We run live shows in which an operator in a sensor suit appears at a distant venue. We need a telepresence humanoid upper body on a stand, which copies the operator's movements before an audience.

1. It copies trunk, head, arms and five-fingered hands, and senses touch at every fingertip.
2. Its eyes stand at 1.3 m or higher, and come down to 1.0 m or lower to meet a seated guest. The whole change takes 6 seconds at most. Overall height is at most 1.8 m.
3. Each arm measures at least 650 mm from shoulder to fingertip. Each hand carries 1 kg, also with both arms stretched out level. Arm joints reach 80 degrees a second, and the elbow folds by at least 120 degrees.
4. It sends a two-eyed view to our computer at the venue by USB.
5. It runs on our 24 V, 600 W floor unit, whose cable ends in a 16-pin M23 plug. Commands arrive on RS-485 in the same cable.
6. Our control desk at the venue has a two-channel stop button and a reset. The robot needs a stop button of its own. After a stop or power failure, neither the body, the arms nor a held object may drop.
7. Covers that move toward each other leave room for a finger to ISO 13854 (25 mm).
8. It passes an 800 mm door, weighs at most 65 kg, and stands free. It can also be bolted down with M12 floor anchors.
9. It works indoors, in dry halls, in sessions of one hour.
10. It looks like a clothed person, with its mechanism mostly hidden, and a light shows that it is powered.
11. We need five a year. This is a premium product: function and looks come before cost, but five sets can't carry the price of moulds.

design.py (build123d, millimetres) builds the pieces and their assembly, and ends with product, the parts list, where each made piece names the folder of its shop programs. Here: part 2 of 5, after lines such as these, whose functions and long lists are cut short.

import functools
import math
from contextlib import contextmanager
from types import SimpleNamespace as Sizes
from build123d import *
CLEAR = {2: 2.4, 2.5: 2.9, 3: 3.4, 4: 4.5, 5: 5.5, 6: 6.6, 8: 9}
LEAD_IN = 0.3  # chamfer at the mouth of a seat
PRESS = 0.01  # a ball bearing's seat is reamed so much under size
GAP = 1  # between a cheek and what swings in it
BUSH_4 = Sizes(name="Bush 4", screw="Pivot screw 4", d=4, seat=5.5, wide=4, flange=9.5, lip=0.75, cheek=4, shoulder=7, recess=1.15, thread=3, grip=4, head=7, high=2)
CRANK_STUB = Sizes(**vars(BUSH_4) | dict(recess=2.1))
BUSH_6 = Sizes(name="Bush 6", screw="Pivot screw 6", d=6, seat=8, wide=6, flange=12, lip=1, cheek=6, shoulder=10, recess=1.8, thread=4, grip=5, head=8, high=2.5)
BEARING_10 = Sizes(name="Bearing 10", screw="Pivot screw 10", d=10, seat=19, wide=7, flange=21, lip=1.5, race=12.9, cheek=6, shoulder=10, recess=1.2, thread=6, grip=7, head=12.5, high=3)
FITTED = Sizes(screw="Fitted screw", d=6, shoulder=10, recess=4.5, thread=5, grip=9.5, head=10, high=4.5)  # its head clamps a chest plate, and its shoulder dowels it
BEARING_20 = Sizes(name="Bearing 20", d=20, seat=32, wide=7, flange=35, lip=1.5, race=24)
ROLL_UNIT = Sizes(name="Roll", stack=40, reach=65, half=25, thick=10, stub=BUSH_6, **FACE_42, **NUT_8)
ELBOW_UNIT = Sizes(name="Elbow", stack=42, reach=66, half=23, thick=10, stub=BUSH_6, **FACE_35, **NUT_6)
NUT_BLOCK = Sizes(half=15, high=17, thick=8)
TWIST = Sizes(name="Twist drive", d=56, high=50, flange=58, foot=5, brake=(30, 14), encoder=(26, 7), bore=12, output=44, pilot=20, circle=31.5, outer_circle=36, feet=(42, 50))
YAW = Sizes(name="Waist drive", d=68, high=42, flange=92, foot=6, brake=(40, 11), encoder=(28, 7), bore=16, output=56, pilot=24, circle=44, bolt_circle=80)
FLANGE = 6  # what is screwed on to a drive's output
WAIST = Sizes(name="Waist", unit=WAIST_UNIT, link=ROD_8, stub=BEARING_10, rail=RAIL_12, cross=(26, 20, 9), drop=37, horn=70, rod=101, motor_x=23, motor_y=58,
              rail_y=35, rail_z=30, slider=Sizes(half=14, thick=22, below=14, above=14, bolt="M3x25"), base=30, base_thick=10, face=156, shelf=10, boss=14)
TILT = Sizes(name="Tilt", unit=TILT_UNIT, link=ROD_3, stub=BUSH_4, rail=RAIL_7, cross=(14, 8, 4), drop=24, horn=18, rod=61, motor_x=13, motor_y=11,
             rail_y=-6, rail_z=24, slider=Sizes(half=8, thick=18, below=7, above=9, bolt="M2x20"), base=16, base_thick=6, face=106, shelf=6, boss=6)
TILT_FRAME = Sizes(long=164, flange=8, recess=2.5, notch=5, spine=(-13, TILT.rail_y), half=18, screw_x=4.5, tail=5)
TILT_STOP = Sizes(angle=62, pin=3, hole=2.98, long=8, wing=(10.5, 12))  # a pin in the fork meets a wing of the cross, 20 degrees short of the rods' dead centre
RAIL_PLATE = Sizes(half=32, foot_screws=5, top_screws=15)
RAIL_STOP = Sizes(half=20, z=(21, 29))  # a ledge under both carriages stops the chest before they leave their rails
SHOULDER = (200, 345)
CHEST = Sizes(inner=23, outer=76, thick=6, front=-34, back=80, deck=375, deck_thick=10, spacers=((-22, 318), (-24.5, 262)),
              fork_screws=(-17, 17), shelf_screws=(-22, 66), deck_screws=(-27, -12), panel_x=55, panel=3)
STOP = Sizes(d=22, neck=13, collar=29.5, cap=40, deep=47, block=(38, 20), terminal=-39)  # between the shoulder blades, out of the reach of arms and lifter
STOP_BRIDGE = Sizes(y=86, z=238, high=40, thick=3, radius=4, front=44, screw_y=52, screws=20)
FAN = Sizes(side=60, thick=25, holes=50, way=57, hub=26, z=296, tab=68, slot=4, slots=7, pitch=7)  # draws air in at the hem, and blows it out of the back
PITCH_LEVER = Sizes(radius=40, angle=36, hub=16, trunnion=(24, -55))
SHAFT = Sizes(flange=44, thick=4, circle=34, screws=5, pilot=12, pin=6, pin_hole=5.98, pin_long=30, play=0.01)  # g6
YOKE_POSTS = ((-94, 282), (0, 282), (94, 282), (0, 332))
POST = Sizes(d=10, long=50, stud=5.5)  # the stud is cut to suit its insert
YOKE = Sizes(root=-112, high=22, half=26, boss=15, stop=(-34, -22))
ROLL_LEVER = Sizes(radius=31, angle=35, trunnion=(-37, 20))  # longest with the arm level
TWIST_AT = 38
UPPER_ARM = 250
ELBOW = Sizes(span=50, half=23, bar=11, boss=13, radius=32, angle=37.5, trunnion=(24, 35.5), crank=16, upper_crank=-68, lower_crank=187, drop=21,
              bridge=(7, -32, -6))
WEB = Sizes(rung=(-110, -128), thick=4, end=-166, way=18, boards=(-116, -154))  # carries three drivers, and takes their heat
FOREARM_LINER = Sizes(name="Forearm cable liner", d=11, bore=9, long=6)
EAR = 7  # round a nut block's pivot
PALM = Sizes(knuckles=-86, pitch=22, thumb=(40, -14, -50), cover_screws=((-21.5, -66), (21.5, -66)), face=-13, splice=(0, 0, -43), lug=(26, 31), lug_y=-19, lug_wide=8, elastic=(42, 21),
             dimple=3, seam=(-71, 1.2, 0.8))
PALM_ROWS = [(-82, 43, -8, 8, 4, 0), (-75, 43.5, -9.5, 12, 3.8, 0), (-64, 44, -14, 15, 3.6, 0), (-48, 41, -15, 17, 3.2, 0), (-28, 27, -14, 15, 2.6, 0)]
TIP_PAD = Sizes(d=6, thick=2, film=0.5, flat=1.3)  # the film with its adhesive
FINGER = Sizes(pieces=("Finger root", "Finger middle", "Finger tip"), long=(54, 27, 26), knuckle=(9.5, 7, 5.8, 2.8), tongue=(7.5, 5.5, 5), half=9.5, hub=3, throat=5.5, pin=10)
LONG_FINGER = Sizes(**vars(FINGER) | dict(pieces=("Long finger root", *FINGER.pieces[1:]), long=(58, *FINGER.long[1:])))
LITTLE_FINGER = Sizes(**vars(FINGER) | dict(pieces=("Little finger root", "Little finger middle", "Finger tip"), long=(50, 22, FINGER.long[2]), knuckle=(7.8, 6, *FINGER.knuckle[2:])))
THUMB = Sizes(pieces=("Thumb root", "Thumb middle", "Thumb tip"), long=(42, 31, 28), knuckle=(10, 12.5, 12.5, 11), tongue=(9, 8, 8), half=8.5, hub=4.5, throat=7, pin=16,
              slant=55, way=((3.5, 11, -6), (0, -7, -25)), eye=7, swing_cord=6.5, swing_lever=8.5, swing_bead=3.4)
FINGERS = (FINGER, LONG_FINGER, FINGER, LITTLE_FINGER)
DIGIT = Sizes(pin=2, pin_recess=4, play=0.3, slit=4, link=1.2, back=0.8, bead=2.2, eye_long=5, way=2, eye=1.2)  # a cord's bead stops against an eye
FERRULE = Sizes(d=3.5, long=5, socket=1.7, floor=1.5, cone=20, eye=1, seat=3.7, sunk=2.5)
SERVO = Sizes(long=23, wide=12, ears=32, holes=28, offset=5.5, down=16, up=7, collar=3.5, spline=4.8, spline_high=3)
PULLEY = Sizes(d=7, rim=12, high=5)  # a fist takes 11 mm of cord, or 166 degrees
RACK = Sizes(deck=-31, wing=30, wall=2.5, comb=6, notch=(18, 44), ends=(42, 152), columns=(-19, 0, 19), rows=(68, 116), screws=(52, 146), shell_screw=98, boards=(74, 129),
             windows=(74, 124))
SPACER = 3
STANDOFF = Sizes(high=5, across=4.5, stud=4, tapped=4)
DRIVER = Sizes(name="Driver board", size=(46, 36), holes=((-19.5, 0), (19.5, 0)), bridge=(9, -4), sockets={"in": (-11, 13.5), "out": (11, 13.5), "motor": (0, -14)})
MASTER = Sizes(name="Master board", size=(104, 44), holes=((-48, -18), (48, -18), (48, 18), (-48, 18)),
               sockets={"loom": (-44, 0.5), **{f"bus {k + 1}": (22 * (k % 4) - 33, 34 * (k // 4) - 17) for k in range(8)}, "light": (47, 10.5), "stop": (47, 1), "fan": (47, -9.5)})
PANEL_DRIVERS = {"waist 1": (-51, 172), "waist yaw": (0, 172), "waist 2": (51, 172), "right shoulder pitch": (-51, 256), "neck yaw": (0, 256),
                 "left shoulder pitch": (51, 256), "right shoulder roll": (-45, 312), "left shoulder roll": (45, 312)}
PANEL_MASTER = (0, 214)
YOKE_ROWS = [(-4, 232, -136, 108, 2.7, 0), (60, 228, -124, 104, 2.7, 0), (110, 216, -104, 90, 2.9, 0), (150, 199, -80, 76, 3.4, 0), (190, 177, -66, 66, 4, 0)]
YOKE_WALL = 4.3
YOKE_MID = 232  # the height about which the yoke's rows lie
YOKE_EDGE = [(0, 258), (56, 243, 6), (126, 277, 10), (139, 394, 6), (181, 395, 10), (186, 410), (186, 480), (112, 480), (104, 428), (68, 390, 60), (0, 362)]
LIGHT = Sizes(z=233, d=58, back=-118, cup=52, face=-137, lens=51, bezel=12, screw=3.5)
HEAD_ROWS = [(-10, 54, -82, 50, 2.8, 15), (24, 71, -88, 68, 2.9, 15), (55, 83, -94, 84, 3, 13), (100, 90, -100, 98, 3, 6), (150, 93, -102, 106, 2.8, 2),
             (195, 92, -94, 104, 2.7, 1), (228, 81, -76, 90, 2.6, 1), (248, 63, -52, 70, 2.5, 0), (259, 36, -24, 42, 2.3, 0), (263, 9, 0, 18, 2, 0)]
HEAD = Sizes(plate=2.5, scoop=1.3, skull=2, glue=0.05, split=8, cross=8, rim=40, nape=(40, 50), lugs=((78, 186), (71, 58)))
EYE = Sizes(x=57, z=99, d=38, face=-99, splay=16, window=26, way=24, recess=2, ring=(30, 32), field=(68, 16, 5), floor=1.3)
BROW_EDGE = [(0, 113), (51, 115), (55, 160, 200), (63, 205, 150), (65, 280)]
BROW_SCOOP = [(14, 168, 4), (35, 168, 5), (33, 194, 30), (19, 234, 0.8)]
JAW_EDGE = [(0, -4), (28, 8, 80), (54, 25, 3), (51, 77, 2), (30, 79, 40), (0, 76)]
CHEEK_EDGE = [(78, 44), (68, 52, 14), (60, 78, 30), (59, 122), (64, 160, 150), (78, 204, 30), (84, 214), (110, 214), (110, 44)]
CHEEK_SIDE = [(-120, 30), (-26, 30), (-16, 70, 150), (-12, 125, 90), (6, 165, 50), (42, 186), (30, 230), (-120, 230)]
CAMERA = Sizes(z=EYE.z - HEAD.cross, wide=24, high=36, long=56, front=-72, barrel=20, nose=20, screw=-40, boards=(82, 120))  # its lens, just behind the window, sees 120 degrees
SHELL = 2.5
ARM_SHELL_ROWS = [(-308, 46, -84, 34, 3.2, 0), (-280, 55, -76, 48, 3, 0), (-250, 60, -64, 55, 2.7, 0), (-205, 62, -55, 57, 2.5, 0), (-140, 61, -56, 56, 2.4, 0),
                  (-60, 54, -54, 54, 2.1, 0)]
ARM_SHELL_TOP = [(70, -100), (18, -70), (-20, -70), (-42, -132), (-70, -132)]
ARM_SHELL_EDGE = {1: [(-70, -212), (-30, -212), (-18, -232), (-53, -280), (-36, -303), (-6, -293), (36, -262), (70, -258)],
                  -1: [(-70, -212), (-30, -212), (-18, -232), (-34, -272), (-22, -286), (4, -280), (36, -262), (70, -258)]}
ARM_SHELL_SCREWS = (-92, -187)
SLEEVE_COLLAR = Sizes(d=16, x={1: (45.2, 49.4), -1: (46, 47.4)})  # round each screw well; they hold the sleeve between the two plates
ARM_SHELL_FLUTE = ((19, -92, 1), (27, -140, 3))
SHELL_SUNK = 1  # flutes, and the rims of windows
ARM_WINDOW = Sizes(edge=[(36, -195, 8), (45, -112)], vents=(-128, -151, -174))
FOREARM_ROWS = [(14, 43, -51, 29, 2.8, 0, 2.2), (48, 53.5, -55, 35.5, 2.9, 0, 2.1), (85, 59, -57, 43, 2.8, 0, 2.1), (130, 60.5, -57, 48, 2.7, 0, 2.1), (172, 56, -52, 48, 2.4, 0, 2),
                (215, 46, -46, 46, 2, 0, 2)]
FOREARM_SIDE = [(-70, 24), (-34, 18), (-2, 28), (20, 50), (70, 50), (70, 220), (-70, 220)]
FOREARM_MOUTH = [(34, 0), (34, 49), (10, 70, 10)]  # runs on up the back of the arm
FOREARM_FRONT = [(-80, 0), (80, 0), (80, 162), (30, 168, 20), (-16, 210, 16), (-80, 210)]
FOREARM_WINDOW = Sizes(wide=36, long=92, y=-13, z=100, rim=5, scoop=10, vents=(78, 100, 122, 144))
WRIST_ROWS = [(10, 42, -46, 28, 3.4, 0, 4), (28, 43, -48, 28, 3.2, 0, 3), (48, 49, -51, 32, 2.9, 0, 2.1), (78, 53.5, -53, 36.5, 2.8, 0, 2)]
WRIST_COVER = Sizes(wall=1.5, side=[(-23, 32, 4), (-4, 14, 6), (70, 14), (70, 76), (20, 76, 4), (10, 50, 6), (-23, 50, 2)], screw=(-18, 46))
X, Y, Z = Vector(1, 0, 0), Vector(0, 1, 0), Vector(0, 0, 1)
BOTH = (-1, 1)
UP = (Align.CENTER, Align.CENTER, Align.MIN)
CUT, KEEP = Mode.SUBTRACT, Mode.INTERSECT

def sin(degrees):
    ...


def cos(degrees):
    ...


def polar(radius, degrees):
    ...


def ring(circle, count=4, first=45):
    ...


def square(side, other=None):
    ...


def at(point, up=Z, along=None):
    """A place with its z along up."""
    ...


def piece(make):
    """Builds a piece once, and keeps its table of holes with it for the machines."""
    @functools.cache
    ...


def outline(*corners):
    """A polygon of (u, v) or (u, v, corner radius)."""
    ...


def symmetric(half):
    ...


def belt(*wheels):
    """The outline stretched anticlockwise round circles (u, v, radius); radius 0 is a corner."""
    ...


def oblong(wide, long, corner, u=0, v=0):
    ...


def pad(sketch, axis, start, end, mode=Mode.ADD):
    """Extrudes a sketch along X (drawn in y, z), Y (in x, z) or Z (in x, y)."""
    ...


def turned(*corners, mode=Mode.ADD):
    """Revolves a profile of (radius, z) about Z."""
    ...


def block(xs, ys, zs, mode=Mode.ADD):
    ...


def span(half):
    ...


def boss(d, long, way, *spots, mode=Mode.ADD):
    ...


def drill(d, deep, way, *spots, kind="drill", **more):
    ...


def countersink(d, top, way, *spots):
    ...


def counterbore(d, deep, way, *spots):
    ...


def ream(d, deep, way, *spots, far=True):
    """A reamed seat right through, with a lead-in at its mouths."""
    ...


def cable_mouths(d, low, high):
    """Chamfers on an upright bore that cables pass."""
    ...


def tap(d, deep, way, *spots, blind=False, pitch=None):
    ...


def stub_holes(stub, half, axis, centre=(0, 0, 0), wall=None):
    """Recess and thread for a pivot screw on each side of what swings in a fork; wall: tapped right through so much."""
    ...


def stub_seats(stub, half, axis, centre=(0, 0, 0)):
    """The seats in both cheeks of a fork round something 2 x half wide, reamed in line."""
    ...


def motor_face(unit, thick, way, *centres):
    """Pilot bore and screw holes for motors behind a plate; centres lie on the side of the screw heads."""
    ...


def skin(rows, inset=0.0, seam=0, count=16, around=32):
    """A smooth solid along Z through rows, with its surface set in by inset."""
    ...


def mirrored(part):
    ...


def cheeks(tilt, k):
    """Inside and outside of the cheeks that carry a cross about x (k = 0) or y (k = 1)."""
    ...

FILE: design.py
def cross(tilt, shape, bore):
    x, y, z = tilt.cross
    with BuildPart() as p:
        pad(symmetric([(u, -v, *r) for u, v, *r in shape[::-1]] + shape), Z, -z, z)
        drill(bore, 2 * z, -Z, (0, 0, z))
        cable_mouths(bore, -z, z)
        stub_holes(tilt.stub, x, X)
        stub_holes(tilt.stub, y, Y, wall=y - bore / 4)
    return p.part


@piece
def make_waist_cross():
    x, y, z = WAIST.cross
    return cross(WAIST, [(x, z), (z, y)], YAW.bore)


@piece
def make_tilt_cross():
    (x, y, _), (root, tip) = TILT.cross, TILT_STOP.wing
    return cross(TILT, [(x, tip), (root, tip), (root, y, 3.2)], 5)


def ball_x(tilt):
    return tilt.motor_x + tilt.slider.half + tilt.link.stand


STOP_PIN_Z = -(TILT.cross[2] + TILT_STOP.pin / 2) / cos(TILT_STOP.angle)


def horned_fork(tilt, drive, half):
    inside, outside = cheeks(tilt, 0)
    floor, eye, seat = FLANGE - tilt.drop, tilt.link.thread + 1.5, ball_x(tilt) - tilt.link.stand
    with BuildPart() as p:
        pad(outline((-half, -tilt.drop), (half, -tilt.drop), (half, floor), (-half, floor)), X, -outside, outside)
        pad(belt((-tilt.boss, floor, 0), (tilt.boss, floor, 0), (0, 0, tilt.boss)), X, -outside, outside)
        pad(belt((0, -eye, 0), (tilt.horn, 0, eye), (0, 0, tilt.boss), (-tilt.boss, -eye, 0)), X, -outside, outside)
        pad(outline((-half, floor - 1), (half, floor - 1), (half, floor), (tilt.boss, floor, 5.5), (tilt.boss, -eye, 5.5), (tilt.horn, -eye), (0, 0),
                    (-tilt.boss, 0), (-tilt.boss, floor, 5.5), (-half, floor)), X, -outside, outside)
        boss(2 * eye - 1, 2 * seat, X, (-seat, tilt.horn, 0))
        block(span(inside), span(2 * tilt.horn), (floor, tilt.boss), CUT)
        stub_seats(tilt.stub, tilt.cross[0], X)
        for s in BOTH:
            tap(tilt.link.thread, seat - inside, X * -s, (s * seat, tilt.horn, 0))
        if tilt is TILT:
            drill(TILT_STOP.hole, tilt.stub.cheek, -X, (outside, 0, STOP_PIN_Z), kind="ream")
        output_face(drive, -tilt.drop)
    return p.part


def twist_seat(thick, way, z):
    """Threads for a twist drive's foot, round the bore that its brake enters."""
    tap(4, thick, way, *[(x, y, z) for x, y in square(*TWIST.feet)])
    counterbore(TWIST.brake[0] + 0.1, thick, way, (0, 0, z))
    countersink(TWIST.brake[0] + 0.1, TWIST.brake[0] + 0.1 + 2 * LEAD_IN, way, (0, 0, z))


def output_face(drive, z):
    """Pilot bore and four M4 clearance holes for a rotary drive's output or the hand flange."""
    counterbore(drive.pilot, FLANGE, Z, (0, 0, z))
    countersink(drive.pilot, drive.pilot + 2 * LEAD_IN, Z, (0, 0, z))
    drill(CLEAR[4], FLANGE, Z, *[(x, y, z) for x, y in ring(drive.circle)])


@piece
def make_hip_fork():
    return horned_fork(WAIST, YAW, 24)


@piece
def make_tilt_fork():
    return horned_fork(TILT, TWIST, 16)


def slider(tilt):
    """Joins a ball nut and a rod end to their carriage; its origin is on the screw, level with the ball."""
    k, foot = tilt.slider, tilt.rail_y + tilt.rail.top - tilt.motor_y
    with BuildPart() as p:
        block(span(k.half), (foot, foot + k.thick), (-k.below, k.above))
        drill(tilt.unit.screw + 0.5, k.below + k.above, -Z, (0, 0, k.above))
        tap(tilt.unit.nose, tilt.unit.nose_long + 2 * tilt.unit.nose_pitch, -Z, (0, 0, k.above), blind=True, pitch=tilt.unit.nose_pitch)
        tap(tilt.link.thread, 2 * k.half, -X, (k.half, 0, 0))
        drill(CLEAR[tilt.rail.thread], k.thick, Y, *[(x, foot, z) for x, z in square(*tilt.rail.screws)])
    return p.part


@piece
def make_waist_slider():
    return slider(WAIST)


@piece
def make_tilt_slider():
    return slider(TILT)


def rail_holes(rail):
    return [rail.long / 2 + k * rail.pitch for k in range(-2, 3)]


def rail_taps(tilt, thick):
    tap(tilt.rail.thread, thick, -Y, *[(s * tilt.motor_x, tilt.rail_y, tilt.rail_z + z) for s in BOTH for z in rail_holes(tilt.rail)[::2]])


@piece
def make_tilt_frame():
    t, f = TILT, TILT_FRAME
    inside, outside = cheeks(t, 1)
    under = f.long - f.flange
    with BuildPart() as p:
        pad(symmetric([(t.boss, 0), (t.boss, t.rail_z, 5.5), (f.half, t.rail_z), (f.half, under, 5.5), (TWIST.flange / 2, under), (TWIST.flange / 2, f.long)]), Y, -outside, outside)
        boss(2 * t.boss, 2 * outside, Y, (0, -outside, 0))
        block(span(f.half), span(inside), (-t.boss, t.base), CUT)
        block(span(TWIST.flange), (f.spine[1], outside), (t.base + t.base_thick, under), CUT)
        block(span(TWIST.flange / 2), span(TWIST.flange / 2), (under, f.long))
        for z, wide, long in ((77, 14, 34), (126, 20, 26)):
            pad(oblong(wide, long, 6, 0, z), Y, *f.spine, CUT)
        stub_seats(t.stub, t.cross[1], Y)
        rail_taps(t, f.spine[1] - f.spine[0])
        drill(CLEAR[3], f.spine[1] - f.spine[0], Y, *[(s * f.screw_x, f.spine[0], t.face - t.shelf / 2) for s in BOTH])
        counterbore(6, 3.5, Y, *[(s * f.screw_x, f.spine[0], t.face - t.shelf / 2) for s in BOTH])
        tap(3, f.spine[1] - f.spine[0], Y, *[(0, f.spine[0], z) for z in RACK.screws])
        drill(CLEAR[4], f.flange, -Z, *[(x, y, f.long) for x, y in ring(TWIST.outer_circle, 4, 0)])
        counterbore(TWIST.pilot, f.recess, -Z, (0, 0, f.long))
        countersink(TWIST.pilot, TWIST.pilot + 2 * LEAD_IN, -Z, (0, 0, f.long))
        drill(FOREARM_LINER.d, f.flange, -Z, (0, 0, f.long))
        for s in BOTH:  # the motors' tails reach into these
            counterbore(t.unit.brake[0] + GAP, f.flange, -Z, (s * t.motor_x, t.motor_y, f.long))
            pad(belt((0, 0, f.notch), (s * t.motor_x, t.motor_y, f.notch)), Z, f.long - f.recess, f.long, CUT)
        for s in BOTH:
            tap(3, 6, Y * -s, (0, s * TWIST.flange / 2, f.long - f.flange / 2), blind=True)
    return p.part


@piece
def make_tilt_motor_plate():
    t, f = TILT, TILT_FRAME
    low, top, half, foot = f.spine[1], t.motor_y + 12, t.motor_x + 11, t.motor_x - t.rail.wide / 2 - 1
    with BuildPart() as p:
        pad(symmetric([(foot, low), (foot, 0.3, 3.2), (half, 0.3, 2), (half, top, 2)]), Z, -t.shelf, 0)
        motor_face(t.unit, t.shelf, Z, *[(s * t.motor_x, t.motor_y, -t.shelf) for s in BOTH])
        tap(3, 5.3, Y, *[(s * f.screw_x, low, -t.shelf / 2) for s in BOTH], blind=True)
        tap(3, 8, -Y, (0, top, -t.shelf / 2), blind=True)
    return p.part


# ======== Chest ========
def end_taps(ys, z):
    for y in ys:
        stub_holes(FITTED, CHEST.outer, X, (0, y, z))


@piece
def make_chest_fork():
    t = WAIST
    inside, outside = cheeks(t, 1)
    with BuildPart() as p:
        pad(symmetric([(t.boss, 0), (t.boss, t.base, 5.5), (CHEST.outer, t.base), (CHEST.outer, t.base + t.base_thick)]), Y, -outside, outside)
        boss(2 * t.boss, 2 * outside, Y, (0, -outside, 0))
        block(span(CHEST.outer), span(inside), (-t.boss, t.base), CUT)
        stub_seats(t.stub, t.cross[1], Y)
        tap(4, 9.5, -Y, *[(s * RAIL_PLATE.foot_screws, outside, t.base + t.base_thick / 2) for s in BOTH], blind=True)
        counterbore(26, t.base_thick, -Z, (0, 0, t.base + t.base_thick))
        cable_mouths(26, t.base, t.base + t.base_thick)
        end_taps(CHEST.fork_screws, t.base + t.base_thick / 2)
    return p.part


RAIL_PLATE_Y = cheeks(WAIST, 1)[1], WAIST.rail_y
RAIL_PLATE_TOP = [(s * RAIL_PLATE.top_screws, sum(RAIL_PLATE_Y) / 2) for s in BOTH]
RAIL_PLATE_FOOT = [(s * RAIL_PLATE.foot_screws, WAIST.rail_y, WAIST.base + WAIST.base_thick / 2) for s in BOTH]


@piece
def make_rail_plate():
    t, (front, back) = WAIST, RAIL_PLATE_Y
    top = t.face - t.shelf
    with BuildPart() as p:
        pad(symmetric([(RAIL_STOP.half, RAIL_STOP.z[0]), (RAIL_STOP.half, t.base, 6.5), (RAIL_PLATE.half, t.base), (RAIL_PLATE.half, top)]), Y, front, back)
        block(span(RAIL_STOP.half), (back, back + t.rail.top), RAIL_STOP.z)
        pad(oblong(22, 76, 8, 0, (t.base + top) / 2), Y, front, back, CUT)
        rail_taps(t, back - front)
        drill(CLEAR[4], back - front, -Y, *RAIL_PLATE_FOOT)
        tap(4, 12, -Z, *[(x, y, top) for x, y in RAIL_PLATE_TOP], blind=True)
    return p.part


@piece
def make_motor_shelf():
    t = WAIST
    with BuildPart() as p:
        block(span(CHEST.outer), (CHEST.front, CHEST.back), (-t.shelf, 0))
        pad(oblong(112, 32, 10, 0, -2), Z, -t.shelf, 0, CUT)
        motor_face(t.unit, t.shelf, Z, *[(s * t.motor_x, t.motor_y, -t.shelf) for s in BOTH])
        drill(CLEAR[4], t.shelf, Z, *[(x, y, -t.shelf) for x, y in RAIL_PLATE_TOP])
        end_taps(CHEST.shelf_screws, -t.shelf / 2)
        tap(4, 11, Y, *[(s * CHEST.panel_x, CHEST.front, -t.shelf / 2) for s in BOTH], blind=True)
    return p.part


@piece
def make_neck_deck():
    c, half = CHEST, TWIST.flange / 2
    with BuildPart() as p:
        pad(symmetric([(c.outer, c.front), (c.outer, -5), (half - 2.5, -5, 6), (half - 2.5, half, 3)]), Z, -c.deck_thick, 0)  # clears the pitch levers' screws
        twist_seat(c.deck_thick, -Z, 0)
        end_taps(c.deck_screws, -c.deck_thick / 2)
        tap(4, 11, Y, *[(s * c.panel_x, c.front, -c.deck_thick / 2) for s in BOTH], blind=True)
    return p.part


CHEST_SCREWS = [*[(y, WAIST.base + WAIST.base_thick / 2) for y in CHEST.fork_screws], *[(y, WAIST.face - WAIST.shelf / 2) for y in CHEST.shelf_screws],
                *[(y, CHEST.deck - CHEST.deck_thick / 2) for y in CHEST.deck_screws]]
PANEL_SCREWS = [(s * CHEST.panel_x, z) for s in BOTH for z in (WAIST.face - WAIST.shelf / 2, CHEST.deck - CHEST.deck_thick / 2)]
BRIDGE_SCREWS = [(STOP_BRIDGE.screw_y, STOP_BRIDGE.z + s * STOP_BRIDGE.screws / 2) for s in BOTH]
FAN_SLOTS = [(x, round(math.sqrt((FAN.way - FAN.slot) ** 2 / 4 - x ** 2))) for x in ((k - FAN.slots // 2) * FAN.pitch for k in range(FAN.slots))]
PITCH_TRUNNION = (PITCH_LEVER.trunnion[0], SHOULDER[1] + PITCH_LEVER.trunnion[1])


def shoulder_seats():
    top = CHEST.thick / 2
    ream(BEARING_20.seat - PRESS, CHEST.thick, -X, (top, 0, SHOULDER[1]))
    ream(BUSH_6.seat, CHEST.thick, -X, (top, *PITCH_TRUNNION))
    ream(FITTED.d, CHEST.thick, -X, *[(top, *spot) for spot in CHEST.spacers])


@piece
def make_chest_plate():
    c = CHEST
    with BuildPart() as p:
        pad(outline((c.front, WAIST.base - 2, 6), (28, WAIST.base - 2, 6), (c.back, 135, 20), (c.back, 168, 20), (46, 300, 30), (20, c.deck + 2, 14),
                    (c.front, c.deck + 2, 4)), X, -c.thick / 2, c.thick / 2)
        pad(outline((-20, 54, 8), (22, 54, 8), (58, 130, 8), (-20, 130, 8)), X, -c.thick, c.thick, CUT)
        pad(outline((-20, 168, 8), (58, 168, 8), (37, 248, 8), (-20, 248, 8)), X, -c.thick, c.thick, CUT)
        shoulder_seats()
        ream(FITTED.d, c.thick, -X, *[(c.thick / 2, *spot) for spot in CHEST_SCREWS])
        tap(4, c.thick, -X, *[(c.thick / 2, *spot) for spot in BRIDGE_SCREWS])
    return p.part


@piece
def make_inner_plate():
    c = CHEST
    with BuildPart() as p:
        pad(belt((*c.spacers[1], 9), (*PITCH_TRUNNION, 11), (0, SHOULDER[1], 19.5), (*c.spacers[0], 9)), X, -c.thick / 2, c.thick / 2)
        counterbore(26, c.thick, -X, (c.thick / 2, -5, 296))
        shoulder_seats()
    return p.part


@piece
def make_chest_spacer():
    long = CHEST.outer - CHEST.inner - CHEST.thick
    with BuildPart() as p:
        Cylinder(8, long, align=UP)
        chamfer(p.edges().filter_by(GeomType.CIRCLE), 0.5)
        stub_holes(FITTED, long / 2, Z, (0, 0, long / 2))
    return p.part


@piece
def make_stop_bridge():
    b, inside = STOP_BRIDGE, CHEST.outer + CHEST.thick
    outside = inside + b.thick
    with BuildPart() as p:
        pad(symmetric([(outside, b.y, b.radius + b.thick), (outside, b.front), (inside, b.front), (inside, b.y - b.thick, b.radius)]), Z, b.z - b.high / 2, b.z + b.high / 2)
        drill(STOP.d + 0.4, b.thick, -Y, (0, b.y, b.z))  # IEC 60947 panel hole, 22 mm
        drill(CLEAR[4], 2 * outside, X, *[(-outside, *spot) for spot in BRIDGE_SCREWS])
        pad(symmetric([(FAN.tab / 2, b.z + b.high / 2), (FAN.tab / 2, FAN.z + FAN.tab / 2, b.radius)]), Y, b.y - b.thick, b.y)
        for x, reach in FAN_SLOTS:
            pad(belt(*[(x, FAN.z + s * reach, FAN.slot / 2) for s in BOTH]), Y, b.y - b.thick, b.y, CUT)
        tap(4, b.thick, -Y, *[(x, b.y, FAN.z + z) for x, z in square(FAN.holes)])
    return p.part


@piece
def make_board_panel():
    c, ear = CHEST, YOKE_POSTS[2]
    with BuildPart() as p:
        pad(symmetric([(c.outer + c.thick, WAIST.face - 14, 5), (c.outer + c.thick, ear[1] - 22, 5), (ear[0] + 9, ear[1] - 9, 5), (ear[0] + 9, ear[1] + 9, 5),
                       (c.outer + c.thick, ear[1] + 16, 5), (c.outer + c.thick, c.deck + 2, 8)]), Z, 0, c.panel)
        for s in BOTH:
            pad(oblong(20, 36, 8, s * 64, PANEL_MASTER[1]), Z, 0, c.panel, CUT)
        pad(oblong(26, 24, 8, 0, 307), Z, 0, c.panel, CUT)
        boss(CLEAR[4], c.panel, Z, *PANEL_SCREWS, *YOKE_POSTS, mode=CUT)
        boards = [(MASTER, PANEL_MASTER), *[(DRIVER, spot) for spot in PANEL_DRIVERS.values()]]
        tap(2.5, c.panel, -Z, *[(u + x, v + y, c.panel) for board, (u, v) in boards for x, y in board.holes])
    return p.part


# ======== Arm frame ========
PITCH_X = (CHEST.inner + CHEST.thick + CHEST.outer) / 2  # the pitch unit's plane, midway between the neck drive's foot and the chest plate
YOKE_OUTSIDE = YOKE.half + BEARING_10.cheek
SHAFT_FACE = SHOULDER[0] + YOKE.root
SHAFT_END = CHEST.inner - BEARING_20.lip + 0.2 - SHAFT_FACE


def shoulder_shaft_profile():
    s, r, seat = SHAFT, (BEARING_20.d - SHAFT.play) / 2, CHEST.outer + CHEST.thick + BEARING_20.lip - SHAFT_FACE
    return [(0, SHAFT_END), (r - 0.8, SHAFT_END), (r, SHAFT_END + 0.8), (r, seat), (r + 1.8, seat), (r + 1.8, -s.thick), (s.flange / 2, -s.thick),
            (s.flange / 2, 0), (s.pilot / 2 - 0.01, 0), (s.pilot / 2 - 0.01, 3.5), (s.pilot / 2 - 0.5, 4), (0, 4)]


@piece
def make_shoulder_shaft():
    with BuildPart() as p:
        turned(*shoulder_shaft_profile())
        drill(SHAFT.pin_hole, BEARING_20.d, -X, (BEARING_20.d / 2, 0, PITCH_X - SHAFT_FACE), kind="ream")
        tap(4, SHAFT.thick, -Z, *ring(SHAFT.circle, SHAFT.screws, PITCH_LEVER.angle + 180))
        tap(4, 11, Z, (0, 0, SHAFT_END), blind=True)
    return p.part


@piece
def make_shaft_cap():
    with BuildPart() as p:  # shims beside the lever set the bearings' end play, and aren't drawn
        Cylinder(BEARING_20.race / 2 - 0.25, 3, align=UP)
        Cylinder(CLEAR[4] / 2, 3, align=UP, mode=CUT)
    return p.part


@piece
def make_pitch_lever():
    k, outside = PITCH_LEVER, NUT_BLOCK.half + GAP + BUSH_4.cheek
    half = CHEST.outer + CHEST.thick + BEARING_20.lip - BEARING_20.wide - PITCH_X
    with BuildPart() as p:
        pad(belt((0, 0, k.hub), (k.radius, 0, EAR)), X, -outside, outside)
        boss(BEARING_20.race, 2 * half, X, (-half, 0, 0))
        block(span(NUT_BLOCK.half + GAP), (12.5, k.radius + EAR), span(k.hub), CUT)
        ream(BEARING_20.d, 2 * half, -X, (half, 0, 0))
        drill(SHAFT.pin_hole, 2 * k.hub, -Z, (0, 0, k.hub), kind="ream")
        stub_seats(BUSH_4, NUT_BLOCK.half, X, (0, k.radius, 0))
    return p.part


@piece
def make_shoulder_yoke():
    y, outside = YOKE, YOKE_OUTSIDE
    with BuildPart() as p:
        with BuildSketch() as side:
            add(belt((y.root, -y.high, 0), (y.root + 12, -y.high, 0), (0, 0, y.boss), (*ROLL_LEVER.trunnion, 10), (y.root, y.high, 0)))
            add(outline((y.stop[0], 0), (y.stop[0], 1 - TWIST_AT, 5), (y.stop[1], 1 - TWIST_AT), (y.stop[1], 0)))  # stops the arm before the nut leaves its screw
            fillet([side.vertices().sort_by_distance((x, -y.boss, 0))[0] for x in y.stop], 6.5)
        pad(side.sketch, Y, -outside, outside)
        pad(oblong(36, 22, 8, -78, 0), Y, -outside, outside, CUT)
        pad(oblong(160, 2 * y.half, 6.5, y.root + FLANGE + 80, 0), Z, *span(TWIST_AT), CUT)
        stub_seats(BEARING_10, y.half - GAP, Y)
        stub_seats(BUSH_6, ROLL_UNIT.half, Y, (ROLL_LEVER.trunnion[0], 0, ROLL_LEVER.trunnion[1]))
        ream(SHAFT.pilot, FLANGE, X, (y.root, 0, 0), far=False)
        drill(CLEAR[4], FLANGE, X, *[(y.root, *spot) for spot in ring(SHAFT.circle, SHAFT.screws, -90)])
    return p.part


@piece
def make_shoulder_block():
    half, ears, floor = YOKE.half - GAP, NUT_BLOCK.half + GAP + BUSH_4.cheek, FLANGE - TWIST_AT
    eye = polar(ROLL_LEVER.radius, ROLL_LEVER.angle)
    with BuildPart() as p:
        pad(symmetric([(20, -TWIST_AT), (20, floor), (12, floor, 6), (12, 0)]), Y, -half, half)
        block(span(20), span(YOKE_OUTSIDE), (-TWIST_AT, floor))
        boss(24, 2 * half, Y, (0, -half, 0))
        pad(belt((12, -20, 0), (*eye, EAR), (0, 0, 12)), Y, -ears, ears)
        block(span(40), span(NUT_BLOCK.half + GAP), (floor, 40), CUT)
        stub_holes(BEARING_10, half, Y, wall=half - NUT_BLOCK.half - GAP)
        stub_seats(BUSH_4, NUT_BLOCK.half, Y, (eye[0], 0, eye[1]))
        output_face(TWIST, -TWIST_AT)
    return p.part


ELBOW_OUTSIDE = ELBOW.half + GAP + BUSH_6.cheek
UPPER_CRANK, LOWER_CRANK = Vector(0, *polar(ELBOW.crank, ELBOW.upper_crank)), Vector(0, *polar(ELBOW.crank, ELBOW.lower_crank))
ELBOW_LINK = (UPPER_CRANK - LOWER_CRANK + Z * ELBOW.span).length


@piece
def make_upper_arm_frame():
    top, half, gap = -TWIST_AT - TWIST.high, TWIST.flange / 2, 2 * (ELBOW.half + GAP)
    under, swing = top - 8, (ELBOW.trunnion[0], ELBOW.trunnion[1] - UPPER_ARM)
    crank = UPPER_CRANK - Z * UPPER_ARM
    with BuildPart() as p:
        pad(outline((-half, top), (-half, under), (-ELBOW.boss, under, 5.5), (-ELBOW.boss, swing[1]), (swing[0] + 10, swing[1]), (swing[0] + 10, swing[1] + 12, 10),
                    (ELBOW.boss, WEB.rung[1] - 16, 30), (ELBOW.boss, under, 5.5), (half, under), (half, top)), X, -ELBOW_OUTSIDE, ELBOW_OUTSIDE)
        pad(belt((0, -UPPER_ARM, ELBOW.boss), (crank.Y, crank.Z, 5.5), (*swing, 10), (-ELBOW.boss, swing[1], 0)), X, -ELBOW_OUTSIDE, ELBOW_OUTSIDE)
        pad(oblong(gap, 200, 6, 0, WEB.end - 100), Y, -40, 40, CUT)
        pad(oblong(gap, 200, 6, 0, WEB.rung[1] - 100), Y, WEB.thick - ELBOW.boss, 40, CUT)
        pad(oblong(gap, under - WEB.rung[0], 6, 0, (under + WEB.rung[0]) / 2), Y, -40, 40, CUT)
        for s in BOTH:
            pad(oblong(gap, 200, 6, 0, under - 100), Y, s * ELBOW.boss, s * 40, CUT)
        stub_seats(BUSH_6, ELBOW.half, X, (0, 0, -UPPER_ARM))
        stub_seats(BUSH_6, ELBOW_UNIT.half, X, (0, *swing))
        stub_holes(CRANK_STUB, ELBOW_OUTSIDE, X, crank, wall=BUSH_6.cheek)
        twist_seat(top - under, -Z, top)
        drill(WEB.way, WEB.rung[0] - WEB.rung[1], -Z, (0, 0, WEB.rung[0]))
        for s in BOTH:
            tap(2.5, STANDOFF.stud + 1, Y * -s, *[(x, s * ELBOW.boss, WEB.boards[0]) for x, _ in DRIVER.holes], blind=True)
        tap(2.5, WEB.thick, Y, *[(x, -ELBOW.boss, WEB.boards[1]) for x, _ in DRIVER.holes])
        for s in BOTH:
            for z in ARM_SHELL_SCREWS:
                tap(3, BUSH_6.cheek, X * -s, (s * ELBOW_OUTSIDE, 0, z), blind=z > under)
    return p.part


@piece
def make_elbow_block():
    e, inside, eye = ELBOW, NUT_BLOCK.half + GAP, polar(ELBOW.radius, ELBOW.angle)
    ears = inside + BUSH_4.cheek
    with BuildPart() as p:
        pad(belt((0, -e.span, e.bar), (e.bar, e.bar, 0), (0, 0, e.bar)), X, -e.half, e.half)
        pad(belt((e.bar, -e.span, 0), (*eye, EAR), (0, 0, e.bar)), X, -ears, ears)
        block(span(inside), (e.bridge[0] - e.bar, 40), (-e.span - e.bar, 40), CUT)  # the forearm's cables run here, through the axes of both pivots
        for s, end in zip(BOTH, e.bridge[1:]):
            pad(oblong(2 * inside, 2 * e.span, 6.5, 0, end + s * e.span), Y, -e.bar, 0, CUT)
        for z in (0, -e.span):
            stub_holes(BUSH_6, e.half, X, (0, 0, z), wall=e.half - inside)
        stub_seats(BUSH_4, NUT_BLOCK.half, X, (0, *eye))
    return p.part


@piece
def make_elbow_fork():
    e, floor, half = ELBOW, FLANGE - ELBOW.drop, TWIST.flange / 2
    with BuildPart() as p:
        pad(belt((-half, -e.drop, 0), (half, -e.drop, 0), (half, floor, 0), (0, 0, e.boss), (LOWER_CRANK.Y, LOWER_CRANK.Z, 5.5), (-half, floor, 0)), X, *span(ELBOW_OUTSIDE))
        block(span(e.half + GAP), span(30), (floor, 30), CUT)
        stub_seats(BUSH_6, e.half, X)
        stub_holes(CRANK_STUB, ELBOW_OUTSIDE, X, LOWER_CRANK, wall=BUSH_6.cheek)
        twist_seat(FLANGE, Z, -e.drop)
    return p.part


@piece
def make_elbow_link():
    with BuildPart() as p:
        pad(belt((0, 0, 4.8), (ELBOW_LINK, 0, 4.8)), Z, 0, BUSH_4.cheek)
        ream(BUSH_4.seat, BUSH_4.cheek, -Z, (0, 0, BUSH_4.cheek), (ELBOW_LINK, 0, BUSH_4.cheek))
    return p.part


# ======== Hands ========
# Pin holes and eyes come small off the printer, and a drill is run through them by hand at assembly
def link_radius(digit):
    """To the middle of a cord on a hub."""
    return digit.hub + 0.35


def back_way(digit):
    return DIGIT.back, digit.hub + 0.7


def knuckle_slot(digit, joint, *places):
    """The fork for a tongue. Its back is closed but for a slit for the cords, and stops the tongue at straight."""
    half, far = digit.tongue[joint] / 2 + DIGIT.play, digit.knuckle[joint] + 1.5
    with BuildPart() as slot:
        block(span(half), (-far, digit.hub), (-far, digit.throat))
        boss(2 * (digit.hub + DIGIT.play), 2 * half, X, (-half, 0, 0))
        block(span(DIGIT.slit / 2), span(far), (-far, digit.throat))
    with Locations(*places):
        add(slot.part, mode=CUT)


def flat_sides(digit):
    if digit.half < max(digit.knuckle):
        block(span(digit.half), span(20), (-70, 0), KEEP)


def phalanx(digit, joint):
    """A segment that hangs on joint 0 or 1, and tapers to the knuckle at its far end."""
    f, long, (r, end) = DIGIT, digit.long[joint], digit.knuckle[joint:joint + 2]
    shoulder, throat = -r - 0.5, digit.throat - long
    turned((0, shoulder), (r - 1.5, shoulder), (r - 0.3, shoulder - 3, 6), (end - 0.2, -long), (0, -long))
    with Locations((0, 0, -long)):
        Sphere(end)
    flat_sides(digit)
    knuckle_slot(digit, joint + 1, (0, 0, -long))
    drill(f.pin, 2 * end + 2, X, (-end - 1, 0, -long))
    for s in BOTH if min(end, digit.half) > digit.pin / 2 + 1 else ():
        counterbore(f.pin_recess, end + 1 - digit.pin / 2, X * -s, (s * (end + 1), 0, -long))
    if joint == 0:  # the link cord of the last joint starts here
        drill(f.eye, f.eye_long + 1, Z, (-f.link, link_radius(digit), throat))
        boss(f.bead, r + end, -X, (f.back, link_radius(digit), throat + f.eye_long + f.bead / 2), mode=CUT)

def tongue(digit, joint):
    f, hub, wide, shoulder = DIGIT, digit.hub, digit.tongue[joint], -digit.knuckle[joint] - 1
    block(span(wide / 2), span(hub), (shoulder, 0))
    if joint:  # a link cord lies on the hub in this slit, and ends in a bead behind the eye
        anchor = Vector(f.link, 0, -link_radius(digit))
        block((f.link - 0.8, wide / 2), (-hub, 0), (anchor.Z - 1, 0), CUT)
    boss(2 * hub, wide, X, (-wide / 2, 0, 0))
    if joint:
        drill(f.eye, hub, Y, anchor)
        block((f.link - f.bead / 2, wide / 2), (hub / 2, hub), (anchor.Z - f.bead / 2, anchor.Z + f.bead / 2), CUT)
    drill(f.pin + 0.2, wide, X, (-wide / 2, 0, 0))


def link_slant(digit, joint):
    return math.degrees(math.asin(2 * link_radius(digit) / digit.long[joint]))


def segment(digit, joint):
    f, r, long = DIGIT, digit.knuckle[joint], digit.long[joint]
    start = Vector(-f.link, *polar(link_radius(digit), -link_slant(digit, joint)))  # where the link cord leaves the segment's own hub
    run = start * -2 - Z * long
    with BuildPart() as p:
        phalanx(digit, joint)
        boss(f.way, long, -Z, (*back_way(digit), -r), mode=CUT)
        if joint == (digit is THUMB):  # the servo's cord ends in a bead behind this eye
            drill(f.eye, f.eye_long + 1, -Z, (0, -digit.throat, -r))
            boss(f.bead, r, -Y, (0, f.bead / 2 - digit.throat, -r - f.eye_long - f.bead / 2), mode=CUT)
        tongue(digit, joint)
        with Locations(at(start, run, Y.cross(run))):
            Cylinder(f.way / 2, run.length, align=UP, mode=CUT)
    return p.part


def pad_place(digit):
    """The middle of the flat on a tip, which takes the touch sensor."""
    end = digit.knuckle[3]
    return Vector(0, TIP_PAD.flat - end, (end + TIP_PAD.d) / 2 - digit.long[2]) if end < TIP_PAD.d else Vector(0, 2 * TIP_PAD.flat - end, TIP_PAD.d - digit.long[2])


def tip(digit):
    (r, end), long, (x, y), flat = digit.knuckle[2:], digit.long[2], back_way(digit), pad_place(digit)
    with BuildPart() as p:
        turned((0, -r - 0.5), (r - 0.2, -r - 0.5), (r - 0.2, -r - 4.5), (end, -long, min(end - 0.2, 7)), (0, -long))
        flat_sides(digit)
        block(span(r), (-r, flat.Y), (-long, flat.Z + TIP_PAD.d / 2 + 2), CUT)
        block((x - 1.5, x + 1.5), (y - 1.5, r), (-r - 7 if digit is THUMB else -long, -r - 4), CUT)  # for the elastic's bead
        boss(DIGIT.way, 5, -Z, (x, y, -r), mode=CUT)
        tongue(digit, 2)
    return p.part


@piece
def make_finger_root():
    return segment(FINGER, 0)


@piece
def make_long_finger_root():
    return segment(LONG_FINGER, 0)


@piece
def make_finger_middle():
    return segment(FINGER, 1)


@piece
def make_finger_tip():
    return tip(FINGER)


@piece
def make_little_finger_root():
    return segment(LITTLE_FINGER, 0)


@piece
def make_little_finger_middle():
    return segment(LITTLE_FINGER, 1)


@piece
def make_thumb_middle():
    return segment(THUMB, 1)


@piece
def make_thumb_tip():
    return tip(THUMB)


@piece
def make_finger_pad():
    with BuildPart() as p:
        Cylinder(TIP_PAD.d / 2, TIP_PAD.thick, align=UP)
    return p.part


@piece
def make_ferrule():
    f = FERRULE
    with BuildPart() as p:
        turned((f.eye / 2, 0), (f.d / 2, 0), (f.d / 2, f.long), (f.socket / 2, f.long), (f.socket / 2, f.floor), (f.eye / 2, f.floor - (f.socket - f.eye) / 2 * sin(f.cone) / cos(f.cone)))
    return p.part


def ferrule_seats(deep, *floors):
    with Locations(*floors):
        Cylinder(FERRULE.seat / 2, deep, align=UP, mode=CUT)


THUMB_KNEE = Pos(0, 0, -THUMB.knuckle[0] - 6) * Rot(0, THUMB.slant, 0) * Rot(0, 0, -90) * Pos(0, 0, THUMB.knuckle[0] + 1)
THUMB_OUT = Vector(THUMB.way[0]) - THUMB.way[1]
THUMB_INLET = THUMB_KNEE * at(THUMB.way[1], THUMB_OUT, Y.cross(THUMB_OUT))
THUMB_FERRULE = THUMB_INLET * Pos(0, 0, THUMB.eye)


@piece
def make_thumb_root():
    f, r = DIGIT, THUMB.knuckle[0]
    with BuildPart() as barrel:
        phalanx(THUMB, 0)
    with BuildPart() as p:
        add(THUMB_KNEE * barrel.part)
        with Locations((0, 0, -r - 6)):
            Sphere(r + 0.8)
        block(span(3 * r), span(2 * r), (-r - 0.5, r), CUT)
        with Locations(*[THUMB_KNEE * Pos(*way, -20) for way in (back_way(THUMB), (0, -THUMB.throat))]):
            Cylinder(f.way / 2, 50, mode=CUT)
        with Locations(THUMB_INLET):
            Cylinder(f.eye / 2, THUMB.eye, align=UP, mode=CUT)
        ferrule_seats(25, THUMB_FERRULE)
        for s in BOTH:  # the swing's cord and its elastic each end in a bead behind an eye
            drill(f.eye, f.eye_long + 1, -Z, (0, s * THUMB.swing_cord, -r))
            boss(THUMB.swing_bead, r, Y * s, (0, s * (THUMB.swing_cord - THUMB.swing_bead / 2), -r - f.eye_long - THUMB.swing_bead / 2), mode=CUT)
        tongue(THUMB, 0)
    return p.part


KNUCKLE_X = [(1.5 - k) * PALM.pitch for k in range(4)]
PALM_FLOOR = PALM.knuckles + 13


def palm_ferrules(s):
    return [Pos(s * x, -finger.throat, PALM_FLOOR - FERRULE.sunk) for finger, x in zip(FINGERS, KNUCKLE_X)]


def lug_ferrule(s):
    return at((s * (PALM.lug[0] + FERRULE.sunk), PALM.lug_y, PALM.thumb[2]), X * -s)


@functools.cache
def palm_body():
    f, r, z, heel = DIGIT, THUMB.knuckle[0], PALM.knuckles, -TILT.drop
    level, wide, deep = PALM.seam
    with BuildPart() as seam:  # across the back of the hand
        block(span(KNUCKLE_X[0]), (0, 2 * r), (level, level + wide))
        add(skin(PALM_ROWS, deep, count=8), mode=CUT)
    with BuildPart() as p:
        add(skin(PALM_ROWS, count=8))
        add(seam.part, mode=CUT)
        boss(TWIST.output, 9, -Z, (0, 0, heel))
        turned((0, heel), (TWIST.pilot / 2 - 0.15, heel), (TWIST.pilot / 2 - 0.15, heel + 2.4), (TWIST.pilot / 2 - 0.75, heel + 3), (0, heel + 3))
        for finger, x in zip(FINGERS, KNUCKLE_X):
            ball = finger.knuckle[0]
            boss(2 * ball - 0.4, 14, Z, (x, 0, z))
            with Locations((x, 0, z)):
                Sphere(ball)
            boss(ball + 1, r, Y, (x, ball - PALM.dimple, z), mode=CUT)  # leaves a ring on each knuckle
        with Locations(PALM.thumb):
            Sphere(r)
        boss(2 * r - 0.4, 16, Vector(-3, 2, 0), PALM.thumb)
        pad(symmetric([(14, heel - 11, 3), (26, -62), (36, -66, 2), (36, PALM_FLOOR, 1.5)]), Y, -20, 7, CUT)
        pad(palm_cover_outline(0.3), Y, -20, PALM.face + 2, CUT)
        boss(6.5, 19, Y, *[(x, PALM.face + 2, h) for x, h in PALM.cover_screws])
        boss(1.7, 7, Y, *[(x, PALM.face + 2, h) for x, h in PALM.cover_screws], mode=CUT)
        for finger, x in zip(FINGERS, KNUCKLE_X):
            knuckle_slot(finger, 0, (x, 0, z))
        knuckle_slot(THUMB, 0, at(PALM.thumb, -X, Z))
        drill(f.pin, 100, X, (-50, 0, z))
        boss(2 * r + 3, f.slit, Z, Vector(PALM.thumb) - Z * (f.slit / 2), mode=CUT)
        drill(f.pin, 2 * r + 4, -Z, Vector(PALM.thumb) + Z * (r + 2))
        pad(oblong(14, PALM.lug_wide, 3, PALM.lug_y + 3, PALM.thumb[2]), X, *PALM.lug)  # holds the sleeve of the cord that swings the thumb
        drill(f.eye, PALM.lug[1] - PALM.lug[0], -X, (PALM.lug[1], PALM.lug_y, PALM.thumb[2]))
        ferrule_seats(FERRULE.long, lug_ferrule(1), *palm_ferrules(1))
        boss(f.way, 25, X, (PALM.elastic[1] - 2, 0, PALM.thumb[2]), mode=CUT)  # for the elastic that swings the thumb back
        drill(5, 7.5, -Z, *[(x, y, heel) for x, y in ring(TWIST.circle)])
    return p.part


def palm(s):
    """The ways of the cords aren't mirrored, for both hands have the same fingers."""
    f, body = DIGIT, palm_body() if s > 0 else mirrored(palm_body())
    with BuildPart() as p:
        add(body)
        for finger, x in zip(FINGERS, KNUCKLE_X):
            throat = Vector(s * x, 0, PALM.knuckles + finger.throat)
            boss(f.way, PALM_FLOOR + 1 - throat.Z, Z, throat + back_way(finger), mode=CUT)
            drill(f.eye, PALM_FLOOR + 1 - throat.Z, Z, throat - Y * finger.throat, throat + (-f.link, link_radius(finger)))
    return p.part


@piece
def make_left_palm():
    return palm(1)


@piece
def make_right_palm():
    return palm(-1)


def palm_cover_outline(more):
    return symmetric([(23 + more, -47 + more, 3), (28 + more, -62), (37.5 + more, -65 + more, 2), (37.5 + more, PALM.knuckles + 11.5 - more, 2)])


@piece
def make_palm_cover():
    with BuildPart() as p:
        pad(palm_cover_outline(0), Y, PALM.face, PALM.face + 2)
        drill(2.5, 2, Y, *[(x, PALM.face, z) for x, z in PALM.cover_screws])
    return p.part


def board_bosses(*places):
    for place in places:
        with Locations(*[place * Pos(x, y, -1) for x, y in DRIVER.holes]):
            Cylinder(2.75, SPACER + 1, align=UP)
        with Locations(*[place * Pos(x, y, -3) for x, y in DRIVER.holes]):
            Cylinder(0.85, SPACER + 3, align=UP, mode=CUT)


SERVOS = [at((x, RACK.deck, z), -Y, -Z) for z in RACK.rows for x in RACK.columns]
SERVO_MIDDLE = SERVO.offset - SERVO.long / 2
PULLEY_AT = SERVO.up + SERVO.collar + 0.5
CORD_Y = RACK.deck - PULLEY_AT - PULLEY.high / 2
COMB = [x + shift for shift in (-4, 9.5) for x in RACK.columns]
RACK_FERRULES = [at((x, CORD_Y, RACK.ends[0] + FERRULE.sunk), -Z) for x in COMB]
RACK_BOARDS = [at((s * RACK.wing, -11, z), X * s, Z * s) for s, z in ((-1, RACK.boards[0]), (-1, RACK.boards[1]), (1, RACK.boards[0]))]


@piece
def make_servo_rack():
    r, spine = RACK, TILT_FRAME.spine[0]
    with BuildPart() as p:
        pad(symmetric([(r.wing, r.deck, 3), (r.wing, 2), (r.wing - r.wall, 2), (r.wing - r.wall, r.deck + 4.5)]), Z, *r.ends)
        pad(symmetric([(r.wing - 3, r.deck + 1), (r.wing + 2, CORD_Y + 3), (r.wing + 2, CORD_Y - 3.5, 3.4)]), Z, r.ends[0], r.ends[0] + r.comb)
        drill(DIGIT.eye, r.comb, Z, *[(x, CORD_Y, r.ends[0]) for x in COMB])
        ferrule_seats(FERRULE.sunk, *RACK_FERRULES)
        pad(oblong(*r.notch, 4, 0, r.ends[1]), X, r.wing - 2 * r.wall, r.wing, CUT)  # for the cable from the twist drive's bore
        for k in range(4):
            x = (k - 1.5) * r.columns[2]
            pad(outline((r.deck + 3, r.ends[0] + 1), (CORD_Y + 3.5, r.ends[0] + 1), (CORD_Y + 3.5, r.rows[1]), (r.deck + 3, r.rows[1] + 24)), X, x - 1.25, x + 1.25)
        boss(10, spine - r.deck, Y, *[(0, r.deck, z) for z in r.screws])
        drill(6.5, spine - r.deck - 4, Y, *[(0, r.deck, z) for z in r.screws])
        drill(CLEAR[3], spine - r.deck, Y, *[(0, r.deck, z) for z in r.screws])
        drill(4, 4.5, Y, (0, r.deck, r.shell_screw))
        with Locations(*[servo * Pos(SERVO_MIDDLE, 0, 0) for servo in SERVOS]):
            Box(SERVO.long + 0.5, SERVO.wide + 0.5, 10, mode=CUT)
            with GridLocations(SERVO.holes, 0, 2, 1):
                Cylinder(0.85, 10, mode=CUT)
        for z, reach in zip(r.windows, (r.wing, 0)):
            pad(oblong(14, 28, 4, -17, z), X, -r.wing, reach, CUT)
        board_bosses(*RACK_BOARDS)
        boss(1.7, 2 * r.wing, X, WRIST_SCREWS[-1], mode=CUT)
    return p.part


HEAD_BOARDS = [at((0, TILT_FRAME.spine[0] - 4, z), -Y) for z in CAMERA.boards]


@piece
def make_camera_bracket():
    c, back = CAMERA, TILT_FRAME.spine[0]
    shelf, outer = CAMERA.z - c.high / 2, EYE.x + c.wide / 2
    with BuildPart() as p:
        pad(symmetric([(12, RACK.screws[0] - 6, 4), (40, shelf - 8), (40, shelf + 14), (25, shelf + 30), (25, RACK.screws[1] + 6, 6)]), Y, back - 4, back)
        for s in BOTH:
            block((s * 32, s * outer), (c.front + 14, back), (shelf - 4, shelf))
            pad(outline((back, shelf), (c.front + 14, shelf), (c.front + 14, shelf + 4), (back, shelf + 14)), X, s * (outer - c.wide - 3), s * (outer - c.wide - 0.1))
        drill(CLEAR[4], 4, -Z, *[(s * EYE.x, c.screw, shelf) for s in BOTH])
        drill(CLEAR[3], 4, -Y, *[(0, back, z) for z in RACK.screws])
        board_bosses(*HEAD_BOARDS)
    return p.part


# ======== Arm shells ========
def shell_bosses(rows, way, *feet, seam=0, collars=()):
    """Screw wells that reach from a shell's wall in to the frame; way points outward."""
    with BuildPart() as wells:
        boss(10, 100, way, *feet)
        if collars:
            boss(SLEEVE_COLLAR.d, 50, way, *collars)
        add(skin(rows, SHELL / 2, seam), mode=KEEP)
    add(wells.part)
    drill(6.6, 100, way, *[Vector(foot) + way * 3 for foot in feet])
    drill(CLEAR[3], 3, way, *feet)


def sunk(rows, shape, seam=0):
    """A shallow field in a shell's +x side."""
    with BuildPart() as field:
        pad(shape, X, 0, 80)
        add(skin(rows, SHELL_SUNK, seam), mode=CUT)
    add(field.part, mode=CUT)


def vent(u, v, long, slant):
    return outline((u - long / 2, v - 4.5, 2), (u + long / 2, v - 4.5 + slant, 2), (u + long / 2, v + 4.5 + slant, 2), (u - long / 2, v + 4.5, 2))


def arm_shell(side):
    """The left upper arm's outer (+1) or inner (-1) plate."""
    w = ARM_WINDOW
    with BuildPart() as p:
        add(skin(ARM_SHELL_ROWS))
        add(skin(ARM_SHELL_ROWS, SHELL), mode=CUT)
        pad(outline(*[(*corner, 10) for corner in ARM_SHELL_TOP + ARM_SHELL_EDGE[side]]), X, side * 0.25, side * 80, KEEP)
        pad(symmetric(w.edge), Y, -80, 0, CUT)
        if side < 0:
            for z in w.vents:
                pad(vent(-16, z, 24, 9), X, -80, 0, CUT)
        else:
            sunk(ARM_SHELL_ROWS, belt(*ARM_SHELL_FLUTE))
        shell_bosses(ARM_SHELL_ROWS, X * side, *[(side * ELBOW_OUTSIDE, 0, z) for z in ARM_SHELL_SCREWS],
                     collars=[(side * x, 0, z) for x, z in zip(SLEEVE_COLLAR.x[side], ARM_SHELL_SCREWS)])
    return p.part


@piece
def make_left_outer_arm_shell():
    return arm_shell(1)


@piece
def make_left_inner_arm_shell():
    return arm_shell(-1)


@piece
def make_right_outer_arm_shell():
    return mirrored(make_left_outer_arm_shell())


@piece
def make_right_inner_arm_shell():
    return mirrored(make_left_inner_arm_shell())


FLANGE_EDGE = TILT_FRAME.long - TILT_FRAME.flange / 2
SHELL_FEET = {1: [(0, TWIST.flange / 2, FLANGE_EDGE), (0, TILT.motor_y + 12, TILT.face - TILT.shelf / 2)],
              -1: [(0, -TWIST.flange / 2, FLANGE_EDGE), (0, RACK.deck, RACK.shell_screw)]}


def forearm_shell(side):
    """The left forearm's half on the back of the hand (+1) or on the palm (-1); the window lies on the thumb's side."""
    w = FOREARM_WINDOW
    with BuildPart() as p:
        add(skin(FOREARM_ROWS, 0, 90 - 90 * side))
        add(skin(FOREARM_ROWS, SHELL, 90 - 90 * side), mode=CUT)
        pad(outline(*[(*corner, 8) for corner in FOREARM_SIDE]), X, -80, 80, KEEP)
        pad(symmetric(FOREARM_MOUTH), Y, 0, 80, CUT)
        pad(outline(*FOREARM_FRONT), Y, side * 0.25, side * 80, KEEP)
        pad(oblong(w.wide, w.long, 14, w.y, w.z), X, 0, 80, CUT)
        sunk(FOREARM_ROWS, oblong(w.wide + 2 * w.rim, w.long + w.rim + w.scoop, 14 + w.rim, w.y, w.z + (w.scoop - w.rim) / 2), 90 - 90 * side)
        if side < 0:
            for z in w.vents:
                pad(vent(23, z, 26, -10), Y, -80, 0, CUT)
        shell_bosses(FOREARM_ROWS, Y * side, *SHELL_FEET[side], seam=90 - 90 * side)
    return p.part


@piece
def make_left_outer_forearm_shell():
    return forearm_shell(1)


@piece
def make_left_inner_forearm_shell():
    return forearm_shell(-1)


@piece
def make_right_outer_forearm_shell():
    return mirrored(make_left_outer_forearm_shell())


@piece
def make_right_inner_forearm_shell():
    return mirrored(make_left_inner_forearm_shell())


WRIST_SCREWS = {s: Vector(s * RACK.wing, *WRIST_COVER.screw) for s in BOTH}


@piece
def make_wrist_cover():
    """Closes the forearm's mouth over the push rods."""
    c = WRIST_COVER
    with BuildPart() as p:
        add(skin(WRIST_ROWS, count=6))
        with BuildPart(mode=CUT):
            add(skin(WRIST_ROWS, c.wall, count=6))
            for s, foot in WRIST_SCREWS.items():
                boss(7, 30, X * s, foot, mode=CUT)
        pad(outline(*c.side), X, -80, 80, KEEP)
        for s, foot in WRIST_SCREWS.items():
            drill(4.8, 30, X * s, foot + X * (s * RACK.wall))
            drill(2.5, RACK.wall, X * s, foot)
    return p.part


# ======== Head: origin HEAD.cross below the neck's cross ========
@functools.cache
def head_body(inset):
    return skin(HEAD_ROWS, inset, count=22)


def head_layer(outer, inner):
    add(head_body(outer))
    add(head_body(inner), mode=CUT)


EYES = [at((s * EYE.x, EYE.face, EYE.z), Vector(s * sin(EYE.splay), -cos(EYE.splay), 0), Z) for s in BOTH]
SKULL_FEET = [(x, y, z + HEAD.cross) for x, y, z in SHELL_FEET[1]]
SKULL_LUGS = [(s * x, HEAD.split, z) for x, z in HEAD.lugs for s in BOTH]


def skull(side):
    outer = HEAD.plate + HEAD.glue
    with BuildPart() as lugs:
        boss(10, 120, Y * side, *SKULL_LUGS)
        if side > 0:
            boss(12, 120, Y, *SKULL_FEET)
        add(head_body(outer + HEAD.skull / 2), mode=KEEP)
    with BuildPart() as p:
        head_layer(outer, outer + HEAD.skull)
        pad(symmetric([(0, JAW_EDGE[0][1] + 4), (JAW_EDGE[2][0], JAW_EDGE[2][1] + 3), (68, HEAD.rim), (110, HEAD.rim), (110, 280)]), Y, HEAD.split, side * 130, KEEP)
        block(span(110), (-45, 130), (-20, HEAD.rim), CUT)
        add(lugs.part)
    return p.part


@piece
def make_skull_front():
    with BuildPart() as p:
        add(skull(-1))
        boss(EYE.window, 40, -Y, *[(s * EYE.x, CAMERA.front, EYE.z) for s in BOTH], mode=CUT)
        drill(4, 7, -Y, *SKULL_LUGS)
    return p.part


@piece
def make_skull_back():
    with BuildPart() as p:
        add(skull(1))
        pad(outline((HEAD.split, HEAD.rim - 1), (*HEAD.nape, 30), (130, HEAD.nape[1]), (130, HEAD.rim - 1)), X, *span(110), CUT)  # clears the scarf
        drill(CLEAR[3], 3, Y, *SKULL_LUGS, *SKULL_FEET)
        drill(7, 120, Y, *[Vector(foot) + Y * 3 for foot in SKULL_LUGS + SKULL_FEET])
    return p.part


def clear_of_eyes():
    with Locations(*EYES):
        Cylinder(EYE.d / 2 + 0.5, 80, mode=CUT)


@piece
def make_brow_plate():
    with BuildPart() as scoops:
        for s in BOTH:
            pad(outline(*[(s * x, z, r) for x, z, r in BROW_SCOOP]), Y, -120, -40)
        add(head_body(HEAD.scoop), mode=CUT)
    with BuildPart() as p:
        head_layer(0, HEAD.plate)
        pad(symmetric(BROW_EDGE), Y, -130, 52, KEEP)
        clear_of_eyes()
        add(scoops.part, mode=CUT)
    return p.part


@piece
def make_jaw_plate():
    with BuildPart() as p:
        head_layer(0, HEAD.plate)
        pad(symmetric(JAW_EDGE), Y, -130, -40, KEEP)
        clear_of_eyes()
    return p.part


@piece
def make_left_cheek_plate():
    with BuildPart() as p:
        head_layer(0, HEAD.plate)
        pad(outline(*CHEEK_EDGE), Y, -130, 60, KEEP)
        pad(outline(*CHEEK_SIDE), X, 0, 120, KEEP)
        clear_of_eyes()
    return p.part


@piece
def make_right_cheek_plate():
    return mirrored(make_left_cheek_plate())


@piece
def make_eye_band():
    inner, outer = (d / 2 for d in EYE.ring)
    with BuildPart() as bezel:
        turned((0, -30), (EYE.d / 2, -30), (EYE.d / 2, 0, 2.5), (outer, 0), (outer, -0.8), (inner, -0.8), (inner, 0), (0, 0))
    with BuildPart() as field:  # sunk between the eyes
        pad(oblong(*EYE.field, 0, EYE.z), Y, -130, -60)
        add(head_body(EYE.floor), mode=CUT)
    with BuildPart() as p:
        add(head_body(0.6))
        pad(symmetric([(30, EYE.z - 12, 60), (EYE.x, EYE.z - 16), (EYE.x, EYE.z + 16), (30, EYE.z + 13, 60)]), Y, -130, -60, KEEP)
        add(field.part, mode=CUT)
        with Locations(*EYES):
            add(bezel.part)
        add(head_body(HEAD.plate), mode=CUT)
        with Locations(*EYES):
            Cylinder(EYE.window / 2 + 0.25, 2 * EYE.recess, mode=CUT)
            Cylinder(EYE.way / 2, 80, mode=CUT)
        boss(CAMERA.barrel + 1, CAMERA.nose + 0.5, -Y, *[(s * EYE.x, CAMERA.front, EYE.z) for s in BOTH], mode=CUT)
    return p.part


@piece
def make_eye_window():
    with BuildPart() as p:
        Cylinder(EYE.window / 2, 1.5, align=UP)
    return p.part


# ======== Yoke and chest light ========
@functools.cache
def yoke_body(inset):
    return Pos(0, 0, YOKE_MID) * Rot(0, 90, 0) * skin(YOKE_ROWS, inset, 90, 10, 48)


def yoke_half(start, end):
    add(yoke_body(0))
    add(yoke_body(YOKE_WALL), mode=CUT)
    pad(outline(*YOKE_EDGE), Y, start, end, KEEP)


POST_END = CHEST.front - CHEST.panel - POST.long
LIGHT_FLOOR = at((0, LIGHT.back - 2, LIGHT.z), -Y)
